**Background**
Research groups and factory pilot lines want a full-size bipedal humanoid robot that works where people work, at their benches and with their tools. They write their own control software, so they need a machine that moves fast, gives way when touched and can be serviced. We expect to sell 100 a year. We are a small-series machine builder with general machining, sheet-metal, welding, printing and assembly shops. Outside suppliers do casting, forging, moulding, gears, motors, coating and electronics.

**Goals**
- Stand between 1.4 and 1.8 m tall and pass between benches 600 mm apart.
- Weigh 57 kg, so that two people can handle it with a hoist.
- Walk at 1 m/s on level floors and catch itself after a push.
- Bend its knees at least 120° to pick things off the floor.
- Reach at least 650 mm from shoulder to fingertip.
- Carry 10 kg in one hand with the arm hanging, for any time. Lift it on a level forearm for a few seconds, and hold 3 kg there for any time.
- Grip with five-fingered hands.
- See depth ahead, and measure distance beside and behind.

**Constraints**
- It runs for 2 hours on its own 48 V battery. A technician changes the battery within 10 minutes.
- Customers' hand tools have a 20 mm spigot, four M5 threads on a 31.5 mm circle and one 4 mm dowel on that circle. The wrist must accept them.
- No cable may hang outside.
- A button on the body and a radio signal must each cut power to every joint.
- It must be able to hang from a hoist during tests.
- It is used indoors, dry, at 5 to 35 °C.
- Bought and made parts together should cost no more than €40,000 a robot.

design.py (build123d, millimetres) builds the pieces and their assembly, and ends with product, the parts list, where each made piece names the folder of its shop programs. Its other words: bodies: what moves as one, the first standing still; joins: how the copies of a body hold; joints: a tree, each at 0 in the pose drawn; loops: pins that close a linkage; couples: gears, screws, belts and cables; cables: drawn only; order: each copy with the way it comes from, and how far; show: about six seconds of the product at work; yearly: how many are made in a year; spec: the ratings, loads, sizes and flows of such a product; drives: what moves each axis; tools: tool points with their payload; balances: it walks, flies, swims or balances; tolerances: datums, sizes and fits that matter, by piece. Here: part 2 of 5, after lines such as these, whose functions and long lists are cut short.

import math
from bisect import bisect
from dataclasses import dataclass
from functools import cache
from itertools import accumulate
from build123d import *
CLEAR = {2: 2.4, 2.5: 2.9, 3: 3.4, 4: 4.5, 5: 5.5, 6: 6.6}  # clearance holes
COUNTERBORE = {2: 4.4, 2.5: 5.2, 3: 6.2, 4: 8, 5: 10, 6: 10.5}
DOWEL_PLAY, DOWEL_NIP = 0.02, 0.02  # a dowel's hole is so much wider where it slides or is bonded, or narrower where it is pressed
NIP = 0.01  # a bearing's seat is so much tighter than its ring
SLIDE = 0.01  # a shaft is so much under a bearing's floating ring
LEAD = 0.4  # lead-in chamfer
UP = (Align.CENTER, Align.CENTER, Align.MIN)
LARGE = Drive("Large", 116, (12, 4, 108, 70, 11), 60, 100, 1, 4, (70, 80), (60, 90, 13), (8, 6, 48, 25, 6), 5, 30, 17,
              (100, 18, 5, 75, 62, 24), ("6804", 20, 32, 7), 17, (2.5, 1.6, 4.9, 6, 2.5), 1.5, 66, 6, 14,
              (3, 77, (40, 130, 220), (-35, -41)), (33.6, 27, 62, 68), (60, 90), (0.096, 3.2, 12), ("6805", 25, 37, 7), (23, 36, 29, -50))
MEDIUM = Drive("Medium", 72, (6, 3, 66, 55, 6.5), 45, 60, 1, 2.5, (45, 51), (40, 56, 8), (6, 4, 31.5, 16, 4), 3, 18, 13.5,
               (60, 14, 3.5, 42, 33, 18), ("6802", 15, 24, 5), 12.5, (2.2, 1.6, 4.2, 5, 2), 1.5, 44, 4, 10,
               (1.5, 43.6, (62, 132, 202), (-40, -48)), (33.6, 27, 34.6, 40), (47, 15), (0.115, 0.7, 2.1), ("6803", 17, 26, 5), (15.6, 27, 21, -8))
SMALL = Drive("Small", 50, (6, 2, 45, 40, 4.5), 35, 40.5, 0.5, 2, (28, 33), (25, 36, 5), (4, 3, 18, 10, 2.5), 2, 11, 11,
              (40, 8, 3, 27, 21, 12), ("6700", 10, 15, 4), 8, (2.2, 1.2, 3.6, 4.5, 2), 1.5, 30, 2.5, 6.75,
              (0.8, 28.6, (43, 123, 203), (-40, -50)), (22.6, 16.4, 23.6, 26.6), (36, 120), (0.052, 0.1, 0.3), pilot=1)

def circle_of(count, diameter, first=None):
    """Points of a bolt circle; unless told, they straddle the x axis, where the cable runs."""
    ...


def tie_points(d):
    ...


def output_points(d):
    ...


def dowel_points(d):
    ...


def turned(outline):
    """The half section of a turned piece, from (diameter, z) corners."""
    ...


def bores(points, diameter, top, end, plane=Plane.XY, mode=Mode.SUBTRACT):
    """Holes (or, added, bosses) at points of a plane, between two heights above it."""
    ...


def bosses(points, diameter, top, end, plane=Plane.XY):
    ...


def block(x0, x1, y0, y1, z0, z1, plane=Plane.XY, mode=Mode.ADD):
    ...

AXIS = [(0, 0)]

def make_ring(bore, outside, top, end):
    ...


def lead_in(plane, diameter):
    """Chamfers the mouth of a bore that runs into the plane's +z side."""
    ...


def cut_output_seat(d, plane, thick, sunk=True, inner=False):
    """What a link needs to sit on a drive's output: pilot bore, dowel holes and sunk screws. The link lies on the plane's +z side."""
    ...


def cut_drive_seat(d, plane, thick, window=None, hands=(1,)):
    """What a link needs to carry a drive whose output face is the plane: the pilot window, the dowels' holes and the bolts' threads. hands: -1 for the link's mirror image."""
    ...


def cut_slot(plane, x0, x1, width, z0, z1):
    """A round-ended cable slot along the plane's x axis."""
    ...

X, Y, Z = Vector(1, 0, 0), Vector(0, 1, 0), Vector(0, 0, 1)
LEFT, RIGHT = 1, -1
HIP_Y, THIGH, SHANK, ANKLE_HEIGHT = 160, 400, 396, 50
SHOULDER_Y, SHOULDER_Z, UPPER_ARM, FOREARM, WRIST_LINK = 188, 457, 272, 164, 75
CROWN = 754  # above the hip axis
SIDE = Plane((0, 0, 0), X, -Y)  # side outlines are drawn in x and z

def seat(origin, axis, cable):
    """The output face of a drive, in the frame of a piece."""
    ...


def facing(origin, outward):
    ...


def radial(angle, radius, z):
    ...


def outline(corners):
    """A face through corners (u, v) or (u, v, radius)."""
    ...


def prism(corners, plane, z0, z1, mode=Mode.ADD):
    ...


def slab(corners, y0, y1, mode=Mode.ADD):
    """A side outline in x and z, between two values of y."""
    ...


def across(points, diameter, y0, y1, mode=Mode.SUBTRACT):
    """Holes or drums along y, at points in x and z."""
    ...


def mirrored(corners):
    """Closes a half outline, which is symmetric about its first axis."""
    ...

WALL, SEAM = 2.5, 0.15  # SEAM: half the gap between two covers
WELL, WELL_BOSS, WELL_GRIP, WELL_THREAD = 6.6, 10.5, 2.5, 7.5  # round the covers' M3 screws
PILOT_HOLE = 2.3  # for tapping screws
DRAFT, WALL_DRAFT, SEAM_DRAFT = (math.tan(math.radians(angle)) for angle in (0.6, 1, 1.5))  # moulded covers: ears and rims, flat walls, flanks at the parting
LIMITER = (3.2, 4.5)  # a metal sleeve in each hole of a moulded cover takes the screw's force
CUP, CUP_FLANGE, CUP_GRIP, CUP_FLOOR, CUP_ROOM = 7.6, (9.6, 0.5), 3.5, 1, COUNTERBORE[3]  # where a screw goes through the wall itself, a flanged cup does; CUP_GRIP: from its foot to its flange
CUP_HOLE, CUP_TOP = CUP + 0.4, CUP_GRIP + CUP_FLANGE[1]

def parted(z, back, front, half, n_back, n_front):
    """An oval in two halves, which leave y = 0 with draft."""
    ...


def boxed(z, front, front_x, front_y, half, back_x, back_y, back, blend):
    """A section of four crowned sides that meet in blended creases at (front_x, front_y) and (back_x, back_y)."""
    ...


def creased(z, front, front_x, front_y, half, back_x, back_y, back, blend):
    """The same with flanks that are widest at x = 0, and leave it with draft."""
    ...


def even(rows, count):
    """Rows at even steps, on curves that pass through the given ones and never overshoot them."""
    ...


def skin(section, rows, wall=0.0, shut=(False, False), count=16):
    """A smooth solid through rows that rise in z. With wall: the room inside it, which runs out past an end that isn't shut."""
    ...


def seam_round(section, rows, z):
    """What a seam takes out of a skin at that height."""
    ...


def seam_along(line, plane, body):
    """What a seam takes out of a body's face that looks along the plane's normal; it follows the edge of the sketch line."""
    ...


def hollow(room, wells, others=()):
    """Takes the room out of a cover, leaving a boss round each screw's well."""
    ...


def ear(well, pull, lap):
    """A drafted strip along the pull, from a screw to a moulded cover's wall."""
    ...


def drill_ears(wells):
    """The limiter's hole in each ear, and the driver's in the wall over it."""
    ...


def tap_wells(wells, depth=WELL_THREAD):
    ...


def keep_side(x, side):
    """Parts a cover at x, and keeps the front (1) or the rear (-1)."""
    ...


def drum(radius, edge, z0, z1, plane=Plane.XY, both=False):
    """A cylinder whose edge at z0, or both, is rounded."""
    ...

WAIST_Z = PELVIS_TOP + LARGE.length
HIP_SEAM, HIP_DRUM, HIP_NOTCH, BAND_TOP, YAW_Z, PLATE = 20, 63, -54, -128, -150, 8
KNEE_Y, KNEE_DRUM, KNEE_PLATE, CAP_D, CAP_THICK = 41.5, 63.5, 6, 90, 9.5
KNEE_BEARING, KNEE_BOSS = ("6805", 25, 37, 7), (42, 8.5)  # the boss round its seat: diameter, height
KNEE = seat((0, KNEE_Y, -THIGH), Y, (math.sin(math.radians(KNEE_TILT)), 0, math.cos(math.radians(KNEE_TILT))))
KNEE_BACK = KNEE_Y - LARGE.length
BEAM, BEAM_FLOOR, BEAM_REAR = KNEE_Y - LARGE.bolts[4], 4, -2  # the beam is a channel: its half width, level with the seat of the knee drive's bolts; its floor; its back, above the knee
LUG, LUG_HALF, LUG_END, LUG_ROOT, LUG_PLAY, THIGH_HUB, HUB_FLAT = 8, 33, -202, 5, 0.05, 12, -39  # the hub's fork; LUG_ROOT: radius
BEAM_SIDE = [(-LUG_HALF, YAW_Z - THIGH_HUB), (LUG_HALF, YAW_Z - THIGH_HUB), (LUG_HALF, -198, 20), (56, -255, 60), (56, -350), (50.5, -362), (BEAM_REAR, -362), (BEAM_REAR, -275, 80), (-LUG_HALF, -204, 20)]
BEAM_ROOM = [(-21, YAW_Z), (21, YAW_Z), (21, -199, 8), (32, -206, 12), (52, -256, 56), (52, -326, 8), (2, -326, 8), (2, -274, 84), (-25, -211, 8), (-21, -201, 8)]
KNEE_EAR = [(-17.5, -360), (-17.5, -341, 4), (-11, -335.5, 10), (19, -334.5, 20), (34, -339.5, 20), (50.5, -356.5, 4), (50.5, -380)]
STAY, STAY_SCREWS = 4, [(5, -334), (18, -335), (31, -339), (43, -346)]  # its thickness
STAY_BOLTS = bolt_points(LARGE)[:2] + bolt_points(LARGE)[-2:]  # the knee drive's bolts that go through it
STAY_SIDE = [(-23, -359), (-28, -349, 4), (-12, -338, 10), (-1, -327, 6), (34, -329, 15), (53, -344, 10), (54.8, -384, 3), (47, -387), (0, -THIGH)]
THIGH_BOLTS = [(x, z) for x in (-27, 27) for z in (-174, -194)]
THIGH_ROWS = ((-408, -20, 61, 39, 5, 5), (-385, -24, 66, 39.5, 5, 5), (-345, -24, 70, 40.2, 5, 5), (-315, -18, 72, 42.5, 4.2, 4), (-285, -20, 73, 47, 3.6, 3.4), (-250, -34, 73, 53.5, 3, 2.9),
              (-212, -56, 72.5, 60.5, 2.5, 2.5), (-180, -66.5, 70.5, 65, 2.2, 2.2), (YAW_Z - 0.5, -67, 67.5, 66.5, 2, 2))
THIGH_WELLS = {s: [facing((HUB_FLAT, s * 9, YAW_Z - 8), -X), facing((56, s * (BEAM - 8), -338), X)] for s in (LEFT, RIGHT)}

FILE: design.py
def make_thigh_frame():
    """A deep channel, in which the cable runs; its top bears on the hub, between the lugs."""
    disc, top = KNEE_BACK - PLATE, YAW_Z - THIGH_HUB
    with BuildPart() as frame:
        slab(BEAM_SIDE, -BEAM, BEAM)
        slab([(2, -322, 8), (48, -322, 8), (48, -400), (2, -400)], disc + 4, -BEAM)
        slab(KNEE_EAR, disc, -BEAM)  # joins beam and disc at full thickness, in the shell's opening
        block(-30, BEAM_REAR, KNEE_BACK, -BEAM, -330, -THIGH, mode=Mode.SUBTRACT)
        across([(0, -THIGH)], LARGE.od + 0.6, KNEE_BACK, BEAM + 1)
        across([(0, -THIGH)], LARGE.od, disc, KNEE_BACK, Mode.ADD)
        across([(0, -THIGH)], KNEE_BEARING[1] - SLIDE, -KNEE_Y - KNEE_BEARING[3], disc, Mode.ADD)
        across([(0, -THIGH)], KNEE_BEARING[1] + 3, -KNEE_Y, disc, Mode.ADD)
        cut_drive_seat(LARGE, KNEE, PLATE, window=5)
        cut_slot(KNEE, 19, 98, 8, -LARGE.length - PLATE, -LARGE.length + 17)
        slab(BEAM_ROOM, BEAM_FLOOR - BEAM, BEAM, Mode.SUBTRACT)
        for s in (LEFT, RIGHT):
            block(-50, 50, s * (BEAM - LUG_ROOT), s * BEAM, top, top - LUG_ROOT, mode=Mode.SUBTRACT)  # clears the lug's root
            across(THIGH_BOLTS, 6, s * BEAM, s * (BEAM - 15))
        across(STAY_SCREWS, 5, BEAM, BEAM - 14)
        tap_wells([wells[1] for wells in THIGH_WELLS.values()])
    return frame.part


def make_knee_stay():
    """Ties the knee drive's output end to the beam, so that the drive is held at both ends."""
    with BuildPart() as stay:
        slab(STAY_SIDE, BEAM, BEAM + STAY)
        across([(0, -THIGH)], LARGE.nose + 1, BEAM, BEAM + STAY)
        bores(STAY_BOLTS + tie_points(LARGE)[:1], CLEAR[LARGE.bolts[1]], 0, -LARGE.length, KNEE)
        across(STAY_SCREWS, CLEAR[5], BEAM, BEAM + STAY)
    return stay.part


def knee_drum(inset):
    r, half = KNEE_DRUM - inset, KNEE_Y - 1 - inset
    section = outline([(0, -1), (r, -1), (r - half * WALL_DRAFT, half, 4 - inset), (0, half)])
    return Plane((0, 0, -THIGH), X, Y) * Solid.revolve((Plane.XZ * section).face(), 360, Axis.Z)


@cache
def thigh_forms(side):
    """A shell's outside, and the room in it."""
    rim = THIGH_ROWS[-1][0]
    with BuildPart() as body:
        add([skin(parted, THIGH_ROWS), knee_drum(0)])
        prism([(-10, rim), (90, rim - 100 * DRAFT), (90, rim + 5), (-10, rim + 5)], Plane.YZ, -90, 90, Mode.SUBTRACT)
        across([(0, -THIGH)], LARGE.od + 1.5, -50, 50)
        opening = outline([(-34, -354), (-16, -334, 30), (19, -333, 6), (31, -321), (36, -339, 6), (52, -356), (52, -385), (0, -400)])  # in the side, above the knee
        extrude(SIDE.offset(-29) * opening, 20, dir=Y, taper=-1, mode=Mode.SUBTRACT)
    with BuildPart() as room:
        add([skin(parted, THIGH_ROWS, WALL), knee_drum(WALL)])
        add([ear(well, Y, 8) for well in THIGH_WELLS[LEFT]], mode=Mode.SUBTRACT)
    return [form.part if side == LEFT else form.part.mirror(Plane.XZ) for form in (body, room)]


def make_thigh_shell(side):
    body, room = thigh_forms(side)
    with BuildPart() as shell:
        add(body)
        add(room, mode=Mode.SUBTRACT)
        block(-100, 100, side * SEAM, -side * 100, -500, 0, mode=Mode.SUBTRACT)
        drill_ears(THIGH_WELLS[side])
    return shell.part


# ---------------------------------------------------------------- shank; the origin is on the knee axis
SHANK_IN = seat((0, KNEE_Y, 0), Y, -Z)
SPINE, FORK_GAP, ANKLE_LUG = 32, 20, 14  # half widths and the lug's radius
CALF_X, CALF_Z, CRANK, CRANK_THICK = 10, {LEFT: -110, RIGHT: -194}, 40, 4  # by the side on which the crank lies; the upper rod end swings under the knee's drum
CALF_LEAD = {LEFT: (-0.5, 0, 0.866), RIGHT: (-1, 0, 1)}  # the lower drive is turned so that the long rod passes beside its bolts' tips
CALF = {s: seat((CALF_X, s * (MEDIUM.length + 6 - SPINE), z), Y * s, CALF_LEAD[s]) for s, z in CALF_Z.items()}
CRANK_SWING, CRANK_WAY = (61, -71), (CRANK - 2.5, 24, 4.5)  # how far a crank turns up and down with full pitch and roll together; its way in the frame: end, width, depth behind the crank
ROD_WAY = (-10, 2.5)  # behind this x the lower drive's floor is so much thinner, for the long rod
SHANK_BOLTS, SHANK_DOWELS = [(42, -68), (51.5, -88), (47, -147), (51.5, -125)], [(52, -63), (52.5, -136)]  # the dowels carry the knee's torque
FRAME_DOWEL = 5, 16
CALF_WEB = [(0, -147), (-14, -151, 5), (-31, -182, 30), (-31, -204, 30), (-5, -246), (0, -246)]  # widens the lower drive's floor, which is the rear chord of the shank
CAP_SCREWS, GROOVE = circle_of(2, 68, 45), (15, 35, 6.6, 3)  # groove: from, to, width, depth plus 0.8
ANKLE_PIN, ANKLE_PIN_LONG, ROLL_PIN, ROLL_PIN_LONG, ROLL_DROP = 12, 60, 10, 50, 18
SHANK_LINES = ((-SHANK - 20, 18, 35.7), (-SHANK, 21, 36.2), (-350, 31, 43), (-300, 45, 48.8), (-250, 56, 51.3), (-200, 64, 51.5), (-145, 69, 51.5), (-95, 72.5, 51), (-40, 75, 51), (0, 75.5, 51))  # z, front, half width; the width takes in the cranks' and rods' swing
SHANK_EDGE = ((-26, -46.5), (-38, -90), (-44, -145), (-39, -200), (-25, -250), (-15, -300), (-14, -345), (-18, -SHANK))  # where the flanks end
CALF_BACK = {-250: -30, -200: -46, -145: -49, -95: -45, -40: -30}
SHANK_WELLS = [facing((38, s * SPINE, -236), Y * s) for s in (LEFT, RIGHT)]
CALF_WELLS = [facing((0, y, sum(CALF_Z.values()) / 2), -X) for y in (-14, 14)]
SHIN_SCREW, ANKLE_PLUG = (30, -56), 12
SHIN_SEATS = [facing((SHIN_SCREW[0], s * (KNEE_Y + KNEE_PLATE), SHIN_SCREW[1]), Y * s) for s in (LEFT, RIGHT)]


def dowel_holes(points, y, side):
    """For dowels that stand half their length each side of the face at y."""
    across(points, FRAME_DOWEL[0] + DOWEL_PLAY, y, y + side * (FRAME_DOWEL[1] / 2 + 1))


def make_shank_frame():
    with BuildPart() as frame:
        slab([(34, -58, 3), (58, -45, 4), (58, -175, 150), (46, -262, 300), (14, -SHANK + 20), (ANKLE_LUG, -SHANK), (-ANKLE_LUG, -SHANK), (-9, -SHANK + 45, 60), (-9, -242, 30), (0, -222), (0, -80), (10, -67, 10)], -SPINE, SPINE)
        across([(0, -SHANK)], 2 * ANKLE_LUG, -SPINE, SPINE, Mode.ADD)
        slab(CALF_WEB, SPINE - 12, SPINE - ROD_WAY[1])  # the rod and the upper crank pass over it
        for s, z in CALF_Z.items():
            across([(CALF_X, z)], MEDIUM.od, -s * SPINE, -s * (SPINE - 6), Mode.ADD)
            across([(CALF_X, z)], MEDIUM.od + 1, -s * (SPINE - 6), s * SPINE)
            cut_drive_seat(MEDIUM, CALF[s], 6)  # the floor is a closed ring; the cable goes over it into the window
            for angle in CRANK_SWING:
                cut_slot(seat(CALF[s].origin, Y * s, -X).rotated((0, angle, 0)), 0, *CRANK_WAY[:2], -CRANK_WAY[2], CRANK_THICK)
            for window in ([(-2, -248, 6), (40, -248, 6), (28, -304, 6), (-2, -304, 6)], [(-2, -310, 5), (26, -310, 5), (14, -358, 5), (-2, -358, 5)]):
                slab(window, *sorted((s * 3, s * SPINE)), Mode.SUBTRACT)
        block(CALF_X - MEDIUM.od, ROD_WAY[0], SPINE - ROD_WAY[1], SPINE, CALF_Z[RIGHT] - MEDIUM.od / 2, CALF_Z[RIGHT] + MEDIUM.od / 2, mode=Mode.SUBTRACT)
        prism([(-FORK_GAP, -SHANK - 20), (FORK_GAP, -SHANK - 20), (FORK_GAP, -SHANK + 27, 7), (-FORK_GAP, -SHANK + 27, 7)], Plane.YZ, -30, 30, Mode.SUBTRACT)
        across([(0, -SHANK)], ANKLE_PIN - DOWEL_NIP, -ANKLE_PIN_LONG / 2, SPINE)  # the pin is pressed to the hole's floor
        lead_in(facing((0, SPINE, -SHANK), -Y), ANKLE_PIN - DOWEL_NIP)
        for s in (LEFT, RIGHT):
            across(SHANK_BOLTS, 5, s * SPINE, s * (SPINE - 14))
        dowel_holes(SHANK_DOWELS, SPINE, RIGHT)
        tap_wells(SHANK_WELLS + CALF_WELLS)
    return frame.part


def knee_plate(side):
    inner, outer = side * KNEE_Y, side * (KNEE_Y + KNEE_PLATE)
    with BuildPart() as plate:
        across(AXIS, CAP_D - 6, inner, outer, Mode.ADD)
        slab([(-8, -30), (41, 5), (58, -40, 30), (58, -153, 6), (38, -153, 6), (20, -80, 40)], *sorted((inner, outer)))
        slab([(36, -63, 3), (58, -52), (58, -153, 6), (40, -153, 4), (44, -125, 20), (44, -88, 20), (35, -73, 3)], *sorted((side * SPINE, inner)))
        across(SHANK_BOLTS, CLEAR[5], side * SPINE, outer)
        across(SHANK_BOLTS, COUNTERBORE[5], outer - side * 5.5, outer)
        across([*CAP_SCREWS, SHIN_SCREW], 3, inner, outer)
    return plate.part


def make_knee_drive_plate():
    with BuildPart() as plate:
        add(knee_plate(LEFT))
        cut_output_seat(LARGE, SHANK_IN, KNEE_PLATE)
        cut_slot(SHANK_IN, 0, 60, 9, 0, KNEE_PLATE)
        dowel_holes(SHANK_DOWELS, SPINE, LEFT)
    return plate.part


def make_knee_idler_plate():
    with BuildPart() as plate:
        add(knee_plate(RIGHT))
        across(AXIS, KNEE_BOSS[0], -KNEE_Y, -KNEE_Y - KNEE_BOSS[1], Mode.ADD)
        across(AXIS, KNEE_BEARING[2] - NIP, -KNEE_Y, -KNEE_Y - KNEE_BEARING[3])
        across(AXIS, KNEE_BEARING[2] - 4, -KNEE_Y, -KNEE_Y - KNEE_BOSS[1])
        lead_in(facing((0, -KNEE_Y, 0), -Y), KNEE_BEARING[2] - NIP)
    return plate.part


KNEE_CAP = [(0, 0), (CAP_D, 0), (CAP_D, CAP_THICK - 1.5), (CAP_D - 3, CAP_THICK), (0, CAP_THICK)]


def make_knee_cap():
    with BuildPart() as cap:
        revolve(turned(KNEE_CAP), Axis.Z)
        bores(AXIS, KNEE_BOSS[0] + 1, 0, 4)
        bores(output_points(LARGE), 15, 0, 6.5)  # room for the output screws' heads
        for k in range(4):
            cut_slot(Plane.XY.rotated((0, 0, 45 + 90 * k)), *GROOVE[:3], CAP_THICK - GROOVE[3] + 0.8, CAP_THICK)
        bores(CAP_SCREWS, CLEAR[3], 0, CAP_THICK)
    return cap.part


def shank_rows(backs):
    """Sections whose flanks open toward the rear by their draft."""
    def flank(x, half):
        return half + (20 - x) * WALL_DRAFT

    return tuple((z, front, front - 3, flank(front - 3, half), flank((front + back) / 2 - 1, half) + 0.1, back + 0.5, flank(back + 0.5, half), back, 6)
                 for z, front, half in SHANK_LINES if (back := backs.get(z)))


def behind_flanks(gap):
    """All that lies behind the flanks' rear edge, which runs round the knee cap and the ankle."""
    r = CAP_D / 2 + 0.5
    with BuildSketch() as face:
        with BuildLine():
            knee = RadiusArc((r, 0), (0, -r), r)
            edge = Spline(*[(x - gap, z) for x, z in SHANK_EDGE])
            Line(knee @ 1, edge @ 0)
            lug = RadiusArc(edge @ 1, (0, -SHANK - 18), -18 - gap)
            Polyline(lug @ 1, (0, -SHANK - 50), (-90, -SHANK - 50), (-90, 30), (r, 30), knee @ 0)
        make_face()
    return SIDE * face.sketch


@cache
def shin_forms():
    """The shin cover's outside, and the room in and behind it."""
    rows, ankle = shank_rows({z: -62 for z, *_ in SHANK_LINES}), -SHANK + 42
    with BuildSketch() as foot_room:
        with BuildLine():
            lug = RadiusArc((0, -SHANK - 18), (18, -SHANK), -18)
            Polyline(lug @ 1, (31, ankle + 1), (60, ankle + 1), (60, -SHANK - 30), (-1, -SHANK - 30), lug @ 0)
        make_face()
    with BuildPart() as body:
        add(skin(boxed, rows))
        slab([(30, 0), (90, -60 * DRAFT), (90, 5), (30, 5)], -60, 60, Mode.SUBTRACT)
        extrude(SIDE * foot_room.sketch, 60, both=True, mode=Mode.SUBTRACT)
        prism(mirrored([(0, SPINE + 0.2), (60, SPINE + 1.2)]), Plane.XY, -SHANK - 30, ankle, Mode.SUBTRACT)
    with BuildPart() as room:
        add(skin(boxed, rows, WALL))
        add([ear(well, X, lap) for wells, lap in ((SHANK_WELLS, 14), (SHIN_SEATS, 28)) for well in wells], mode=Mode.SUBTRACT)
        extrude(behind_flanks(0), 90, both=True)
    return body.part, room.part


def make_shin_cover():
    body, room = shin_forms()
    with BuildPart() as cover:
        add(body)
        add(room, mode=Mode.SUBTRACT)
        drill_ears(SHANK_WELLS)
        for plane in SHIN_SEATS:
            bores(AXIS, CUP_HOLE, -1, CUP_TOP + 1, plane)
        across([(0, -SHANK)], ANKLE_PLUG, -50, 50)
    return cover.part


ANKLE_CAP = [(0, 33), (ANKLE_PLUG - 0.2, 33), (ANKLE_PLUG - 0.2, 37.8), (20, 37.8), (20, 38.8), (18.8, 39.4), (0, 39.4)]


def make_ankle_cap():
    with BuildPart() as cap:
        revolve(turned(ANKLE_CAP), Axis.Z)
    return cap.part


def make_calf_cover():
    with BuildPart() as cover:
        add(skin(boxed, shank_rows(CALF_BACK), count=9))
        hollow(skin(boxed, shank_rows(CALF_BACK), WALL, count=9), CALF_WELLS)
        with BuildPart(mode=Mode.INTERSECT):
            extrude(behind_flanks(2 * SEAM), 60, both=True)
            block(-60, 10, -25, 25, -232, -60)
        block(-80, 100, -60, 60, -84, -196, mode=Mode.INTERSECT)
    return cover.part


# Rod end M6 with the ball of ISO 12240-1 series G, which tilts 21 degrees; the ankle's roll asks 18.5. ROD_SHOWN: from the ball to the rod
ROD_PIN, ROD_BALL, ROD_WIDE, ROD_HEAD, ROD_EYE, ROD_REACH, ROD_SHOWN = 8, 16, 11, 24, 6, 36, 26
CRANK_BOSS, HEEL_PIN_LONG, SPACER, SPACER_RING, ROD_NUT = 6, 28, 2, (8.1, 11), 3
BALL_ROOM = ROD_WIDE + 0.1  # at the heel a hardened pin carries each ball, and the screw in the pin's end only keeps it on
# The stud ends short of the crank's back, so its M6 screw (grade 10.9, 8 kN) clamps ball and crank against the stud's head, which is flat to run under the shin cover
STUD_HEAD, STUD_END, STUD_SEAT, STUD_SCREW, STUD_THREAD = (12, 1.6), 0.4, CRANK_BOSS + ROD_WIDE, 6, 10
CRANK_STUD = [(0, STUD_END), (ROD_PIN - 2 * LEAD, STUD_END), (ROD_PIN, STUD_END + LEAD), (ROD_PIN, STUD_SEAT), (STUD_HEAD[0], STUD_SEAT), (STUD_HEAD[0], STUD_SEAT + STUD_HEAD[1] - LEAD),
              (STUD_HEAD[0] - 2 * LEAD, STUD_SEAT + STUD_HEAD[1]), (0, STUD_SEAT + STUD_HEAD[1])]


def make_ankle_crank():
    with BuildPart() as crank:
        Cylinder(21, CRANK_THICK, align=UP)
        prism(mirrored([(6, 19), (CRANK + 8.5, 7, 7)]), Plane.XY, 0, CRANK_THICK)
        bosses([(CRANK, 0)], 15, CRANK_THICK, CRANK_BOSS - 0.5)
        bosses([(CRANK, 0)], STUD_HEAD[0], CRANK_THICK, CRANK_BOSS)
        cut_output_seat(MEDIUM, Plane.XY, CRANK_THICK)
        bores([(CRANK, 0)], ROD_PIN - DOWEL_NIP, 0, CRANK_BOSS)  # its stud is pressed in through the ball
        lead_in(facing((CRANK, 0, CRANK_BOSS), -Z), ROD_PIN - DOWEL_NIP)
    return crank.part


def make_crank_stud():
    with BuildPart() as stud:
        revolve(turned(CRANK_STUD), Axis.Z)
        bores(AXIS, STUD_SCREW, STUD_END, STUD_END + STUD_THREAD)
    return stud.part


def make_rod_end_body():
    with BuildPart() as body:
        add(drum(ROD_HEAD / 2, 1, -ROD_EYE / 2, ROD_EYE / 2, Plane.XZ, True))
        revolve(turned([(0, -10), (6.7, -10), (6.7, -13), (6, -16), (6, 1 - ROD_REACH), (4.6, -ROD_REACH), (0, -ROD_REACH)]), Axis.Z)
        Sphere(ROD_BALL / 2 + 0.03, mode=Mode.SUBTRACT)
    return body.part


def make_rod_end_ball():
    with BuildPart() as ball:
        Sphere(ROD_BALL / 2)
        Box(ROD_BALL, ROD_WIDE, ROD_BALL, mode=Mode.INTERSECT)
        across(AXIS, ROD_PIN + SLIDE, -ROD_WIDE, ROD_WIDE)
    return ball.part


def make_rod_nut():
    with BuildPart() as nut:
        extrude(outline(circle_of(6, 10 / math.cos(math.radians(30)), 0)), ROD_NUT)
        bores(AXIS, 6, 0, ROD_NUT)
    return nut.part


def make_rod_spacer():
    return make_ring(*SPACER_RING, SPACER, 0)


# ---------------------------------------------------------------- foot; the origin is on the ankle's pitch axis
HEEL_PIN, HEEL_POST, HEEL_WALL, SOLE, FOOT_PLATE, CROSS_LONG = (-46, 2), 26.5, 7, 4, 8, 17
FOOT_TOP = SOLE + FOOT_PLATE - ANKLE_HEIGHT
CRANK_BALL_Y, HEEL_BALL_Y = CALF[LEFT].origin.Y + CRANK_BOSS + ROD_WIDE / 2, HEEL_POST + SPACER + ROD_WIDE / 2
ROD_SPAN = {s: round(math.dist((CALF_X - CRANK, CRANK_BALL_Y, z), (HEEL_PIN[0], HEEL_BALL_Y, HEEL_PIN[1] - SHANK))) for s, z in CALF_Z.items()}
ROD_THREAD = 16
FOOT_PLAN = mirrored([(143, 34, 26), (85, 44, 120), (10, 38, 150), (-90, 35, 22)])
TOE_SCREWS, HEEL_SCREWS = [(x, y) for x in (48, 108) for y in (-23, 23)], [(-68, y) for y in (-15, 15)]
TOE_WINDOW = (62, 17)  # in front of the roll pin: its end and half width
TOE_ROWS = tuple((z, front, front - crown, half - 9, half, 32.5, half - 1, 32, blend) for z, front, crown, half, blend in (
    (FOOT_TOP, 143, 9, 43.5, 8), (-28, 141, 8, 43, 8), (-20, 135, 6, 41, 7), (-11, 114, 4, 38.5, 6), (-3, 88, 3, 35, 5)))
HEEL_ROWS = tuple((z, -38, -38.5, half - 0.5, half, back + 5, half - 2, back, 8) for z, back, half in ((FOOT_TOP, -89, 35.5), (-28, -77, 34), (-18, -68, 33), (-13, -64, 32)))


def ankle_rod_outline(side):
    long = ROD_SPAN[side] - 2 * ROD_SHOWN
    return [(0, 0), (8, 0), (9, 0.5), (9, long - 0.5), (8, long), (0, long)]


def make_ankle_rod(side):
    long = ROD_SPAN[side] - 2 * ROD_SHOWN
    with BuildPart() as rod:
        revolve(turned(ankle_rod_outline(side)), Axis.Z)
        bores(AXIS, 6, 0, ROD_THREAD)
        bores(AXIS, 6, long, long - ROD_THREAD)
    return rod.part


def make_ankle_cross():
    with BuildPart() as cross:
        slab([(-CROSS_LONG, -ROLL_DROP - 9), (CROSS_LONG, -ROLL_DROP - 9), (CROSS_LONG, -6, 6), (10, 12, 9), (-10, 12, 9), (-CROSS_LONG, -6, 6)], 1.1 - FORK_GAP, FORK_GAP - 1.1)
        across(AXIS, ANKLE_PIN + 2, -FORK_GAP, FORK_GAP)
        bores([(0, -ROLL_DROP)], ROLL_PIN + 2, -20, 20, Plane.YZ)
    return cross.part


def make_bush(pin):
    """A flanged composite bush; its flange lies on z = 0. Drawn as fitted, without its oversize"""
    with BuildPart() as bush:
        revolve(turned([(pin + 0.05, 1), (pin + 8, 1), (pin + 8, 0), (pin + 2, 0), (pin + 2, -11), (pin + 0.05, -11)]), Axis.Z)
    return bush.part


def make_pitch_bush():
    return make_bush(ANKLE_PIN)


def make_roll_bush():
    return make_bush(ROLL_PIN)


def make_foot_plate():
    under = FOOT_TOP - FOOT_PLATE
    with BuildPart() as plate:
        prism(FOOT_PLAN, Plane.XY, under, FOOT_TOP)
        for x0, x1 in ((CROSS_LONG + 1.1, ROLL_PIN_LONG / 2), (-CROSS_LONG - 1.1, -ROLL_PIN_LONG / 2 - 3.2)):
            block(x0, x1, -10, 10, FOOT_TOP, -ROLL_DROP + 9)
        prism(mirrored([(HEEL_PIN[0] + HEEL_WALL, HEEL_POST, 2), (HEEL_PIN[0] - HEEL_WALL, HEEL_POST, 2)]), Plane.XY, FOOT_TOP, HEEL_PIN[1] + HEEL_WALL)
        prism(mirrored([(102, 15, 7), (58, 15, 7)]), Plane.XY, under + 3, FOOT_TOP, Mode.SUBTRACT)
        bores([(0, -ROLL_DROP)], ROLL_PIN - DOWEL_NIP, -ROLL_PIN_LONG / 2, ROLL_PIN_LONG / 2, Plane.YZ)  # the pins are pressed to the holes' floors
        lead_in(facing((ROLL_PIN_LONG / 2, 0, -ROLL_DROP), -X), ROLL_PIN - DOWEL_NIP)
        for s in (LEFT, RIGHT):
            across([HEEL_PIN], ROD_PIN - DOWEL_NIP, s * HEEL_POST, s * (HEEL_POST + SPACER + BALL_ROOM - HEEL_PIN_LONG))
            lead_in(facing((HEEL_PIN[0], s * HEEL_POST, HEEL_PIN[1]), -Y * s), ROD_PIN - DOWEL_NIP)
        bores(TOE_SCREWS + HEEL_SCREWS, CLEAR[3], under, FOOT_TOP)
        bores(TOE_SCREWS + HEEL_SCREWS, WELL, under, FOOT_TOP - 3)
    return plate.part


def make_sole():
    with BuildPart() as sole:
        prism(FOOT_PLAN, Plane.XY, -ANKLE_HEIGHT, SOLE - ANKLE_HEIGHT)
        bores(TOE_SCREWS + HEEL_SCREWS, WELL, -ANKLE_HEIGHT, SOLE - ANKLE_HEIGHT)  # for the covers' screws
    return sole.part


def foot_cover(rows, points):
    with BuildPart() as cover:
        add(skin(boxed, rows, count=7))
        hollow(skin(boxed, rows, WALL, (False, True), 7), [], [Solid.make_cylinder(4, 40, Plane((x, y, FOOT_TOP - 2))) for x, y in points])
        bores(points, PILOT_HOLE, FOOT_TOP, FOOT_TOP + 8)
    return cover.part


def make_toe_cover():
    with BuildPart() as cover:
        add(foot_cover(TOE_ROWS, TOE_SCREWS))
        end, half = TOE_WINDOW
        add(seam_along(outline(mirrored([(end + 3, half + 3, 5), (20, half + 3)])), Plane.XY.offset(FOOT_TOP + 20), skin(boxed, TOE_ROWS, count=7)), mode=Mode.SUBTRACT)
        prism(mirrored([(end, half, 3), (20, half)]), Plane.XY, FOOT_TOP + 8, 0, Mode.SUBTRACT)
    return cover.part


def make_heel_cover():
    with BuildPart() as cover:
        add(foot_cover(HEEL_ROWS, HEEL_SCREWS))
        block(HEEL_PIN[0] - HEEL_WALL - 0.4, -30, -HEEL_POST - 0.4, HEEL_POST + 0.4, FOOT_TOP - 1, 0, mode=Mode.SUBTRACT)
    return cover.part


# ---------------------------------------------------------------- torso; the origin is on the waist axis, level with the hips
TORSO_ROWS = ((176, 84, 80, 53, 82, -60, 58, -69, 6), (260, 99, 94, 70, 91, -73, 70, -83, 6), (340, 112, 106, 88, 102, -90, 85, -101, 6), (385, 118, 110, 99, 114, -95, 95, -108, 6),
              (425, 117, 107, 107, 127, -95, 103, -108, 6), (465, 104, 95, 111, 132, -89, 110, -101, 6), (492, 89, 78, 107, 132, -80, 112, -91, 7), (510, 75, 63, 96, 124, -69, 104, -80, 9),
              (525, 62, 50, 70, 95, -53, 78, -64, 10), (540, 49, 36, 43, 59, -36, 44, -48, 9), (551, 41, 29, 29, 41, -29, 29, -41, 8), (558, 38, 26.9, 26.9, 38, -26.9, 26.9, -38, 8))
TORSO_HEM, HEM_SLOPE, YOKE_SEAM, YOKE_DROP, ARMHOLE, NECK_SEAM = 191, 5, 502, 15, 80, 553
DECK, FRAME_Y, FRAME_TOP, BULKHEAD, STANDOFF = (200, 210), 62, 504, (27, 33), 4
TORSO_IN = seat((0, 0, WAIST_Z), Z, X)
SHOULDER_PITCH = {s: seat((0, s * (FRAME_Y + PLATE + MEDIUM.length), SHOULDER_Z), Y * s, -Z) for s in (LEFT, RIGHT)}
NECK_Z = FRAME_TOP + SMALL.length
NECK = seat((0, 0, NECK_Z), Z, X)
DECK_SCREWS, TOP_SCREWS = [(x, sum(DECK) / 2) for x in (-22, 0, 22)], [(x, FRAME_TOP - PLATE / 2) for x in (-44, 44)]
DECK_DOWELS = [(x, sum(DECK) / 2) for x in (-32, 32)]  # they carry the arms' moment
BULKHEAD_SCREWS = [(sum(BULKHEAD) / 2, z) for z in (240, 325, 390)]
FLANK_SCREWS = {1: [(33, 284), (18, 390)], -1: [(-30, 255), (-45, 390)]}

BRACKET_SCREWS, BRACKET, POST = [(27, 262), (-33, 280), (-43, 368), (-38, 412)], (14, 4), (18, 10.5)  # the covers' bracket: its strip's width and thickness; a post's foot and top
YOKE_WELLS = [facing((-40, y, FRAME_TOP), Z) for y in (-48, 48)]
FRONT = Plane((BULKHEAD[1] + STANDOFF, 0, 0), Y, X)  # what the bulkhead carries is laid out in y and z
POWER_Z, POWER_SIZE, COMPUTER_Z, SENSOR_Z = 278, (120, 112), 390, 468
FUSE_PEG, POWER_HOLES = (1, 33), [(y, z) for y in (-49, 49) for z in (-45, 45)]
POWER_PLUGS = {"battery": (0, 48), "left leg": (24, -49), "right leg": (-24, -49), "waist": (0, -51), "left arm": (53, -8), "right arm": (-53, -31), "neck": (53, 12), "brake resistor": (53, -31), "computer": (-30, 50),
               "bus": (28, 51), "exhaust fan": (55, 34), "stop button": (-55, -7), "radio stop": (-55, 6), "power button": (-55, 17), "charging socket": (-53, 33)}
RESISTOR, RESISTOR_SIZE = facing((31, FRAME_Y + PLATE, 357.5), Y), (20, 42, 14)  # it burns what the drives return to a full pack
RESISTOR_SCREWS = [(RESISTOR.origin.X, RESISTOR.origin.Z + z) for z in (-25, 25)]
COMPUTER_HOLES = [(y, z) for y in (-49, 49) for z in (-45, 45)]
MODULES = {"Inertial unit": (0, 20, 24, 14), "Radio module": (-36, 24, 34, 9), "Speaker": (36, 24, 34, 12)}  # y, width, height, depth
MODULE_EAR = 4.5
FAN_HOLES = {60: 50, 40: 32}
PANEL_X, PANEL_Z, PANEL_HALF = -80, 461, (60, 25)  # service panel in the back
PANEL = Plane((PANEL_X, 0, PANEL_Z), -Y, -X)
PANEL_PARTS = {"Stop button": ((6, 0), 22, 30, 26, 36), "Power button": ((42, 12), 16, 19, 2, 24), "Charging socket": ((42, -12), 16, 19, 4, 16)}  # place, thread, head, height, depth
EXHAUST = (-36, 0)
CELL_D, CELL_LONG, CELL_PITCH, CELL_ROWS = 21.5, 70, 22.7, 7  # 13 pairs of 21700 cells in series
BATTERY = Plane((BULKHEAD[0], 0, 312), -Y, -X)  # its z runs to the rear
PACK_HALF, PACK_BAY, PACK_DEEP, PACK_WALL, STRIP = (48.5, 82.5), 26, 78, 2, 0.5
PACK_SOCKET, SOCKET_SIZE, SOCKET_EARS, PLUG_LONG = (0, PACK_HALF[1] + 16), (21.5, 10.5, 15), 32, 20  # XT90 in the pack's rear face: place; width, height, depth; pitch of its screws
LEAD_WINDOW = (16, 436)  # the bulkhead's window reaches over the pack, for the lead and its plug: half width, top
PACK_EARS = [(y, z) for y in (-36, 36) for z in (-PACK_HALF[1] - 5, PACK_HALF[1] + PACK_BAY + 7)]


def square_of(pitch, centre=(0, 0)):
    return [(centre[0] + i * pitch / 2, centre[1] + j * pitch / 2) for i in (-1, 1) for j in (-1, 1)]


def module_holes(name):
    y, _, high, _ = MODULES[name]
    return [(y, SENSOR_Z + k * (high / 2 + MODULE_EAR)) for k in (-1, 1)]


def make_torso_deck():
    with BuildPart() as deck:
        bosses(AXIS, 72, WAIST_Z, DECK[0])
        prism(mirrored([(38, FRAME_Y, 2), (-38, FRAME_Y, 2)]), Plane.XY, *DECK)
        cut_output_seat(LARGE, TORSO_IN, DECK[1] - WAIST_Z)
        bores(dowel_points(LARGE), 7, 10, DECK[1] - WAIST_Z, TORSO_IN)
        for s in (LEFT, RIGHT):
            across(DECK_SCREWS, 5, s * FRAME_Y, s * (FRAME_Y - 14))
            dowel_holes(DECK_DOWELS, s * FRAME_Y, -s)
    return deck.part


def make_torso_side_plate():
    y0, y1 = FRAME_Y, FRAME_Y + PLATE
    with BuildPart() as plate:
        slab([(-38, DECK[0], 4), (38, DECK[0], 4), (42, 300), (52, 470), (52, FRAME_TOP, 3), (-52, FRAME_TOP, 3), (-56, 390, 60)], y0, y1)
        for window in ([(-20, 222, 8), (19, 222, 8), (17, 305, 8), (-27, 305, 8), (-18, 255, 20)], [(-30, 317, 8), (19, 317, 8), (19, 396, 8), (5, 418, 8), (-33, 418, 8)]):
            slab(window, y0, y1, Mode.SUBTRACT)
        cut_drive_seat(MEDIUM, SHOULDER_PITCH[LEFT], PLATE, hands=(LEFT, RIGHT))
        across(DECK_SCREWS, CLEAR[5], y0, y1)
        dowel_holes(DECK_DOWELS, y0, LEFT)
        across(TOP_SCREWS, CLEAR[4], y0, y1)
        across(BULKHEAD_SCREWS, CLEAR[3], y0, y1)
        across(BRACKET_SCREWS + RESISTOR_SCREWS, 3, y0, y1)
    return plate.part


def make_torso_top_plate():
    under = FRAME_TOP - PLATE
    with BuildPart() as plate:
        prism(mirrored([(50, FRAME_Y, 2), (-50, FRAME_Y, 2)]), Plane.XY, under, FRAME_TOP)
        for s in (LEFT, RIGHT):
            prism([(-30, s * 31, 7), (36, s * 31, 7), (36, s * 53, 7), (-30, s * 53, 7)], Plane.XY, under, FRAME_TOP, Mode.SUBTRACT)
            across(TOP_SCREWS, 4, s * FRAME_Y, s * (FRAME_Y - 12))
        cut_drive_seat(SMALL, NECK, PLATE)
        tap_wells(YOKE_WELLS, PLATE)
    return plate.part


def bulkhead_posts():
    return [(y, POWER_Z + z) for y, z in POWER_HOLES] + [(y, COMPUTER_Z + z) for y, z in COMPUTER_HOLES] + [p for name in MODULES for p in module_holes(name)]


def make_bulkhead():
    back = BULKHEAD[0] - FRONT.origin.X
    with BuildPart() as plate:
        prism([(-FRAME_Y, DECK[1]), (-22, DECK[1]), (-22, 229, 6), (22, 229, 6), (22, DECK[1]), (FRAME_Y, DECK[1]), (FRAME_Y, 442), (48, 442, 4), (48, 462, 4), (56, 462), (56, FRAME_TOP - PLATE),
               (-56, FRAME_TOP - PLATE), (-56, 462), (-48, 462, 4), (-48, 442, 4), (-FRAME_Y, 442)], FRONT, back, -STANDOFF)
        bosses(bulkhead_posts(), 7, -STANDOFF, 0, FRONT)
        half, top = LEAD_WINDOW
        prism([(-40, 241, 8), (40, 241, 8), (40, 418, 8), (half, 418), (half, top, 4), (-half, top, 4), (-half, 418), (-40, 418, 8)], FRONT, back, 0, Mode.SUBTRACT)
        bores(bulkhead_posts(), 3, back, 0, FRONT)
        bores(PACK_EARS, 4, 0, back + STANDOFF, BATTERY)
        for s in (LEFT, RIGHT):
            across(BULKHEAD_SCREWS, 3, s * FRAME_Y, s * (FRAME_Y - 10))
    return plate.part


def under_yoke(gap):
    """All that lies under the yoke's seam, which arches over the chest and falls away from the flanks' seam by its draft."""
    with BuildSketch(Plane.YZ) as face:
        with BuildLine():
            top, low = YOKE_SEAM + gap, YOKE_SEAM + gap - YOKE_DROP
            seam = Spline((-150, low + 8), (-108, low), (-55, top - 5), (0, top), (55, top - 5), (108, low), (150, low + 8))
            Polyline(seam @ 1, (150, 100), (-150, 100), seam @ 0)
        make_face()
    return Solid.make_loft([Pos(x, 0, -abs(x) * DRAFT) * face.sketch.wire() for x in (-150, 0, 150)], ruled=True)


def flank_seats(end, sides=(LEFT, RIGHT)):
    """Where the screw cups of the chest (1) or back (-1) stand: square to the flank, a cup's grip under its outside."""
    rows, seats = even(TORSO_ROWS, 2000), []

    def flank(x, z):
        k = bisect([row[0] for row in rows], z)
        t = (z - rows[k - 1][0]) / (rows[k][0] - rows[k - 1][0])
        _, _, front_x, front_y, half, back_x, back_y, *_ = (a + t * (b - a) for a, b in zip(rows[k - 1], rows[k]))
        arc = Edge.make_tangent_arc((0, half), (end, -SEAM_DRAFT), (front_x, front_y) if end > 0 else (back_x, back_y))
        return Vector(x, arc.arc_center.Y + math.sqrt(arc.radius ** 2 - (x - arc.arc_center.X) ** 2), z)

    for x, z in FLANK_SCREWS[end]:
        out = (flank(x, z + 3) - flank(x, z - 3)).cross(flank(x + 3, z) - flank(x - 3, z)).normalized()
        foot = flank(x, z) - out * CUP_GRIP
        seats += [facing((foot.X, s * foot.Y, foot.Z), (out.X, s * out.Y, out.Z)) for s in sides]
    return seats


def make_flank_bracket(side):
    """It reaches from a side plate to the chest and back covers, which so need no ears.."""
    (wide, thick), y0 = BRACKET, FRAME_Y + PLATE
    (front_low, front_high), (rear_low, rear_high) = FLANK_SCREWS.values()
    route = [front_low, BRACKET_SCREWS[0], rear_low, *BRACKET_SCREWS[1:3], rear_high, BRACKET_SCREWS[3], front_high]
    with BuildPart() as bracket:
        with BuildSketch(SIDE.offset(-y0)):
            for a, b in zip(route, route[1:]):
                with Locations(Pos((a[0] + b[0]) / 2, (a[1] + b[1]) / 2) * Rot(0, 0, math.degrees(math.atan2(b[1] - a[1], b[0] - a[0])))):
                    SlotCenterToCenter(math.dist(a, b), wide)
        extrude(amount=-thick)
        for plane in flank_seats(1, [LEFT]) + flank_seats(-1, [LEFT]):
            (x, _, z), top = plane.origin, plane.offset(CUP_GRIP - WALL - 0.2)  # the post ends under the wall, and the cup stands in it
            add(Solid.make_loft([Wire.make_circle(POST[0] / 2, Plane((x, y0, z), X, Y)), Wire.make_circle(POST[1] / 2, Plane(top.origin, X - plane.z_dir * plane.z_dir.X, plane.z_dir))]))
            bores(AXIS, CUP_HOLE, 0, CUP_GRIP, plane)
            bores(AXIS, DOME_INSERT[0], 1, -DOME_INSERT[1] - 2, plane)
        across(BRACKET_SCREWS, CLEAR[3], y0, y0 + thick)
        if side == RIGHT:
            mirror(about=Plane.XZ, mode=Mode.REPLACE)
    return bracket.part


def tray(grow):
    """The recess for the service panel."""
    a, b = (half + grow for half in PANEL_HALF)
    return extrude(PANEL.offset(-grow) * outline(mirrored([(a, b, 4 + grow), (-a, b, 4 + grow)])), 40, dir=PANEL.z_dir, taper=-1.5, mode=Mode.PRIVATE)


@cache
def torso_forms(end):
    """The outside of the chest (1) or back (-1), and the room in it. The hem falls toward the front, so the chest's core forms it."""
    fall = 130 * math.tan(math.radians(HEM_SLOPE))
    below_hem = [(-130, TORSO_HEM + fall), (130, TORSO_HEM - fall), (130, 150), (-130, 150)]
    with BuildPart() as body:
        add(skin(creased, TORSO_ROWS, count=28))
        add(under_yoke(-SEAM), mode=Mode.INTERSECT)
        if end < 0:
            slab(below_hem, -160, 160, Mode.SUBTRACT)
            add(tray(0), mode=Mode.SUBTRACT)
            for point, thread, *_ in PANEL_PARTS.values():
                bores([point], thread + 0.4, 1, -WALL - 1, PANEL)
            bores(square_of(FAN_HOLES[40], EXHAUST), LIMITER[1], 1, -WALL - 1, PANEL)
            for k in range(-2, 3):
                cut_slot(Plane(PANEL.location * Pos(EXHAUST[0], 5.5 * k)), abs(k) * 2 - 15, 15 - abs(k) * 2, 3.5, 1, -WALL - 1)
    with BuildPart() as room:
        add(skin(creased, TORSO_ROWS, WALL, count=28))
        across([(0, SHOULDER_Z)], ARMHOLE, -160, 160, Mode.ADD)
        if end < 0:
            add(tray(WALL), mode=Mode.SUBTRACT)
        else:
            slab(below_hem, -160, 160)
    return body.part, room.part


def torso_cover(end):
    body, room = torso_forms(end)
    with BuildPart() as cover:
        add(body)
        add(room, mode=Mode.SUBTRACT)
        keep_side(0, end)
        for plane in flank_seats(end):
            bores(AXIS, CUP_HOLE, -1, CUP_TOP + 1, plane)
    return cover.part


def make_chest_cover():
    return torso_cover(1)


def make_back_cover():
    return torso_cover(-1)


def make_yoke_cover():
    with BuildPart() as cover:
        add(skin(creased, TORSO_ROWS, count=28))
        hollow(skin(creased, TORSO_ROWS, WALL, count=28), YOKE_WELLS)
        add(seam_round(creased, TORSO_ROWS, NECK_SEAM), mode=Mode.SUBTRACT)
        across([(0, SHOULDER_Z)], ARMHOLE, -160, 160)
        add(under_yoke(SEAM), mode=Mode.SUBTRACT)
    return cover.part


def make_power_board():
    with BuildPart() as board:
        prism(mirrored([(POWER_SIZE[0] / 2, POWER_SIZE[1] / 2, 3), (-POWER_SIZE[0] / 2, POWER_SIZE[1] / 2, 3)]), Plane.XY, 0, 1.6)
        bores(POWER_HOLES, 3.2, 0, 1.6)
        bores([FUSE_PEG], 2.4, 0, 1.6)
    return board.part


def make_brake_resistor():
    (wide, long, high), (x, y, z) = RESISTOR_SIZE, RESISTOR.origin
    with BuildPart() as resistor:
        block(x - wide / 2, x + wide / 2, y, y + high, z - long / 2, z + long / 2)
        block(x - 5, x + 5, y, y + 2, RESISTOR_SCREWS[0][1] - 3.5, RESISTOR_SCREWS[1][1] + 3.5)
        across(RESISTOR_SCREWS, CLEAR[3], y, y + 2)
    return resistor.part


COMPUTER_HIGH = 36


def make_computer():
    with BuildPart() as computer:
        Box(106, 98, 2, align=UP)  # carrier board
        block(-43, 43, -40, 40, 2, 16)  # module under its heat sink
        with Locations((0, 0, 16)):
            with GridLocations(6.25, 1, 13, 1):
                Box(1.5, 80, COMPUTER_HIGH - 16, align=UP)
        bosses(square_of(FAN_HOLES[60]), 7, 16, COMPUTER_HIGH)
        for s in (1, -1):
            block(-36, 36, s * 48, s * 41, 2, 14)  # rows of sockets
        bores(COMPUTER_HOLES, CLEAR[3], 0, 2)
        bores(square_of(FAN_HOLES[60]), 3, COMPUTER_HIGH, COMPUTER_HIGH - 8)
    return computer.part


def make_fan(size, thick):
    with BuildPart() as fan:
        prism(mirrored([(size / 2, size / 2, 3), (-size / 2, size / 2, 3)]), Plane.XY, 0, thick)
        bores(AXIS, size - 3, 0, thick)
        bosses(AXIS, size * 0.45, 0, thick - 1)
        with PolarLocations(size * 0.35, 4, 45):
            Box(size * 0.3, 2, 2, align=UP)
        with Locations((0, 0, thick * 0.58)), PolarLocations(size * 0.33, 7):
            Box(size * 0.24, size * 0.2, 0.8, rotation=(30, 0, 0))
        bores(square_of(FAN_HOLES[size]), CLEAR[3] if size == 60 else 3, 0, thick)
    return fan.part


def make_computer_fan():
    return make_fan(60, 15)


def make_exhaust_fan():
    return make_fan(40, 10)


def module(name):
    _, wide, high, deep = MODULES[name]
    with BuildPart() as box:
        prism(mirrored([(wide / 2, high / 2, 2), (-wide / 2, high / 2, 2)]), Plane.XY, 0, deep)
        Box(9, high + 4 * MODULE_EAR - 2, 2, align=UP)
        bores(circle_of(2, high + 2 * MODULE_EAR, 90), CLEAR[3], 0, 2)
    return box.part


def make_inertial_unit():
    return module("Inertial unit")


def make_radio_module():
    return module("Radio module")


def make_speaker():
    return module("Speaker")


def panel_part(name):
    _, thread, head, high, deep = PANEL_PARTS[name]
    crown = [(head - 1, 0), (head - 1, 9), (head - 10, 9), (head - 10, 13), (head, 13), (head, high - 5), (head - 10, high)] if high > 10 else [(head, 0), (head, high - 1), (head - 2, high)]
    with BuildPart() as part:
        revolve(turned([(0, -deep), (thread - 3, -deep), (thread - 3, -10), (thread, -10), (thread, 0), *crown, (0, high)]), Axis.Z)
    return part.part


def make_stop_button():
    return panel_part("Stop button")


def make_power_button():
    return panel_part("Power button")


def make_charging_socket():
    return panel_part("Charging socket")


def make_stop_button_nut():
    return make_ring(22, 28, -WALL, -WALL - 4)


def make_panel_nut():
    return make_ring(16, 21, -WALL, -WALL - 4)


def cell_pairs():
    """The middles of the 13 pairs, in their order in the circuit: down one side and up the other."""
    rows = [((CELL_ROWS - 1) / 2 - k) * CELL_PITCH for k in range(CELL_ROWS)]
    return [(-CELL_PITCH, z) for z in rows] + [(CELL_PITCH, z) for z in rows[:0:-1]]


def cell_points():
    return [(y + k * CELL_PITCH / 2, z) for y, z in cell_pairs() for k in (-1, 1)]


CELL_START, END_TAB, STRAP_LAP, TAP_TAB = PACK_WALL + 2, (20, 12), 6, (3, 2)  # tabs: width, reach
THERMISTORS = [(0, -CELL_PITCH), (0, CELL_PITCH)]  # each between two cells


def make_cell():
    with BuildPart() as cell:
        revolve(turned([(0, 0), (CELL_D - 1, 0), (CELL_D, 0.5), (CELL_D, CELL_LONG - 1.2), (CELL_D - 1, CELL_LONG - 0.7), (10, CELL_LONG - 0.7), (10, CELL_LONG), (0, CELL_LONG)]), Axis.Z)
        add(make_ring(11, CELL_D - 1.2, CELL_LONG - 0.2, CELL_LONG - 0.7))  # the insulating ring
    return cell.part


def make_cell_holder():
    half = PACK_HALF[0] - PACK_WALL - 0.2, PACK_HALF[1] - PACK_WALL - 0.2
    with BuildPart() as holder:
        block(-half[0], half[0], -half[1], half[1], PACK_WALL, PACK_DEEP - PACK_WALL)
        block(1.2 - half[0], half[0] - 1.2, 1.2 - half[1], half[1] - 1.2, PACK_WALL, PACK_WALL + 4, mode=Mode.SUBTRACT)
        block(1.2 - half[0], half[0] - 1.2, 1.2 - half[1], half[1] - 1.2, PACK_DEEP - PACK_WALL - 4, PACK_DEEP, mode=Mode.SUBTRACT)
        bores(cell_points(), CELL_D + 0.4, 0, PACK_DEEP)
        (y0, z0), (y1, z1), reach = cell_pairs()[0], cell_pairs()[-1], END_TAB[0] / 2 + 1
        block(y0 - reach, 5, z0, PACK_HALF[1], 0, PACK_WALL + 4, mode=Mode.SUBTRACT)  # way for the front lead and taps
        block(2, y1 + reach, z1 + END_TAB[1], PACK_HALF[1], 0, PACK_DEEP, mode=Mode.SUBTRACT)  # and for the rear ones, where a fourteenth pair would lie
        for y, z in THERMISTORS:
            block(y - 1, y + 1, z - 3, z + 3, 0, CELL_LONG / 2 + 6, mode=Mode.SUBTRACT)
    return holder.part


def cell_strap(wide, high):
    """A strap over so many cells each way; a single row's is wider, as the whole current runs along it."""
    with BuildPart() as strap:
        a, b = ((n - 1) * CELL_PITCH / 2 + STRAP_LAP + 3 * (n == 1) for n in (wide, high))
        prism(mirrored([(a, b, 2), (-a, b, 2)]), Plane.XY, 0, STRIP)
    return strap.part


def make_series_strap():
    edge = CELL_PITCH / 2 + STRAP_LAP
    with BuildPart() as strap:
        add(cell_strap(2, 2))
        block(edge, edge + TAP_TAB[1], -TAP_TAB[0] / 2, TAP_TAB[0] / 2, 0, STRIP)  # for its tap
    return strap.part


def make_bridge_strap():
    with BuildPart() as strap:
        add(cell_strap(4, 1))
        block(-TAP_TAB[0] / 2, TAP_TAB[0] / 2, 0, STRAP_LAP + 3 + TAP_TAB[1], 0, STRIP)  # for its tap
    return strap.part


def make_end_strap():
    with BuildPart() as strap:
        add(cell_strap(2, 1))
        block(-END_TAB[0] / 2, END_TAB[0] / 2, 0, END_TAB[1], 0, STRIP)  # for the lead and its tap
    return strap.part


def pack_outline(inset):
    y, low, high = PACK_HALF[0] - inset, inset - PACK_HALF[1], PACK_HALF[1] + PACK_BAY - inset
    return [(-y, low), (y, low), (y, high), (-y, high)]


def pack_ears(z0, z1):
    """The pack's four screws clamp case and lid to the bulkhead."""
    for y, z in PACK_EARS:
        tip, root = z + math.copysign(6, z), z - math.copysign(8, z)
        prism([(y - 7, root), (y + 7, root), (y + 7, tip, 3), (y - 7, tip, 3)], Plane.XY, z0, z1)
    bores(PACK_EARS, CLEAR[4], z0, z1)


def socket_screws():
    return [(PACK_SOCKET[0] + k * SOCKET_EARS / 2, PACK_SOCKET[1]) for k in (-1, 1)]


def socket_block(inset, z0, z1, mode=Mode.ADD):
    """The XT90's outline; two cut corners key it."""
    (y, z), a, b = PACK_SOCKET, SOCKET_SIZE[0] / 2 - inset, SOCKET_SIZE[1] / 2 - inset
    prism([(y + u, z + v) for u, v in mirrored([(a, b), (2.5 - a, b), (-a, b - 2.5)])], Plane.XY, z0, z1, mode)


def make_pack_socket():
    """The pack's side has the shrouded contacts."""
    (y, z), half = PACK_SOCKET, SOCKET_EARS / 2 + 4
    with BuildPart() as socket:
        socket_block(0, PACK_DEEP - SOCKET_SIZE[2], PACK_DEEP)
        prism([(y + u, z + v, 3) for u, v in mirrored([(half, 7), (-half, 7)])], Plane.XY, PACK_DEEP, PACK_DEEP + 2.5)
        socket_block(1, PACK_DEEP - 8, PACK_DEEP + 2.5, Mode.SUBTRACT)
        bores(socket_screws(), CLEAR[3], PACK_DEEP, PACK_DEEP + 2.5)
    return socket.part


def make_pack_plug():
    with BuildPart() as plug_:
        socket_block(1, PACK_DEEP - 8, PACK_DEEP + 2.5)
        socket_block(0, PACK_DEEP + 2.5, PACK_DEEP + PLUG_LONG)
    return plug_.part


def make_battery_case():
    with BuildPart() as case:
        prism([(*corner, 2) for corner in pack_outline(0)], Plane.XY, PACK_WALL, PACK_DEEP)
        pack_ears(PACK_WALL, 6)
        prism(pack_outline(PACK_WALL), Plane.XY, 0, PACK_DEEP - PACK_WALL, Mode.SUBTRACT)
        block(1 - PACK_HALF[0], PACK_HALF[0] - 1, PACK_HALF[1] - PACK_WALL, PACK_HALF[1] - 0.5, 14, PACK_DEEP - 1)  # wall between the cells and their protection board
        bosses(socket_screws(), 7, PACK_DEEP - 7, PACK_DEEP)
        bores(socket_screws(), PILOT_HOLE, PACK_DEEP - 7, PACK_DEEP)
        socket_block(-0.3, PACK_DEEP - PACK_WALL, PACK_DEEP, Mode.SUBTRACT)
    return case.part


def make_battery_lid():
    with BuildPart() as lid:
        prism([(*corner, 2) for corner in pack_outline(0)], Plane.XY, 0, PACK_WALL)
        pack_ears(0, PACK_WALL)
    return lid.part


def make_battery_protection():
    with BuildPart() as board:
        block(-40, 40, PACK_HALF[1] - 0.5, PACK_HALF[1] + 1.5, 16, 70)
        block(-34, 34, PACK_HALF[1] + 1.5, PACK_HALF[1] + 10, 26, 66)
    return board.part


# ---------------------------------------------------------------- head
COLLAR, COLLAR_TOP, COLLAR_WALL = 66, 588, 5
NECK_COLLAR = [(SMALL.spigot, NECK_Z + LEAD), (SMALL.spigot + 2 * LEAD, NECK_Z), (COLLAR - 0.8, NECK_Z), (COLLAR, NECK_Z + 0.4), (COLLAR, COLLAR_TOP), (COLLAR - 2 * COLLAR_WALL, COLLAR_TOP), (COLLAR - 2 * COLLAR_WALL, NECK_Z + SMALL.out[4]),
               (SMALL.spigot, NECK_Z + SMALL.out[4])]
DOME, DOME_WALL, DOME_X, DOME_SKIRT, HEAD_TILT, HEAD_PLATE = (86, 71), 2, 23, 9, 4, 4  # DOME: half length and height, half width
BROW = Plane(Pos(DOME_X, 0, CROWN - DOME[0]) * Rot(0, -HEAD_TILT, 0) * Pos(0, 0, -DOME_SKIRT))  # the dome's rim
RING_TOP, RING, RING_THICK, RING_X, DIFFUSER = 662, (62, 85), 7, (37, 60), 3.2  # RING: half width, depth
CHIN_Z, CHIN_HOLE, DOME_INSERT = 568, 581, (4, 6)
CHIN_WELLS = [radial(a, COLLAR / 2, CHIN_Z) for a in (-14, 14)]
DOME_SCREWS = [(x, y) for x, half in ((-40, 46), (62, 27)) for y in (-half, half)]
LIDAR_X, CAMERA_X, CAMERA = -22, 34, (25, 90, 25)  # along the brow
SENSOR_HUB, HEAD_CABLE = (-10, 24, 10, 36), 3.5  # on the plate, in x and y
LIDAR_HOLES, CAMERA_HOLES = [(LIDAR_X, y) for y in (-18, 18)], [(CAMERA_X, y) for y in (-22.5, 22.5)]


def make_neck_collar():
    with BuildPart() as collar:
        revolve(turned(NECK_COLLAR), Axis.Z)
        cut_output_seat(SMALL, NECK, SMALL.out[4])
        tap_wells(CHIN_WELLS, COLLAR_WALL + 1)
        bores(AXIS, SMALL.bore, 1, -COLLAR_WALL - 1, radial(0, COLLAR / 2, CHIN_HOLE))
    return collar.part
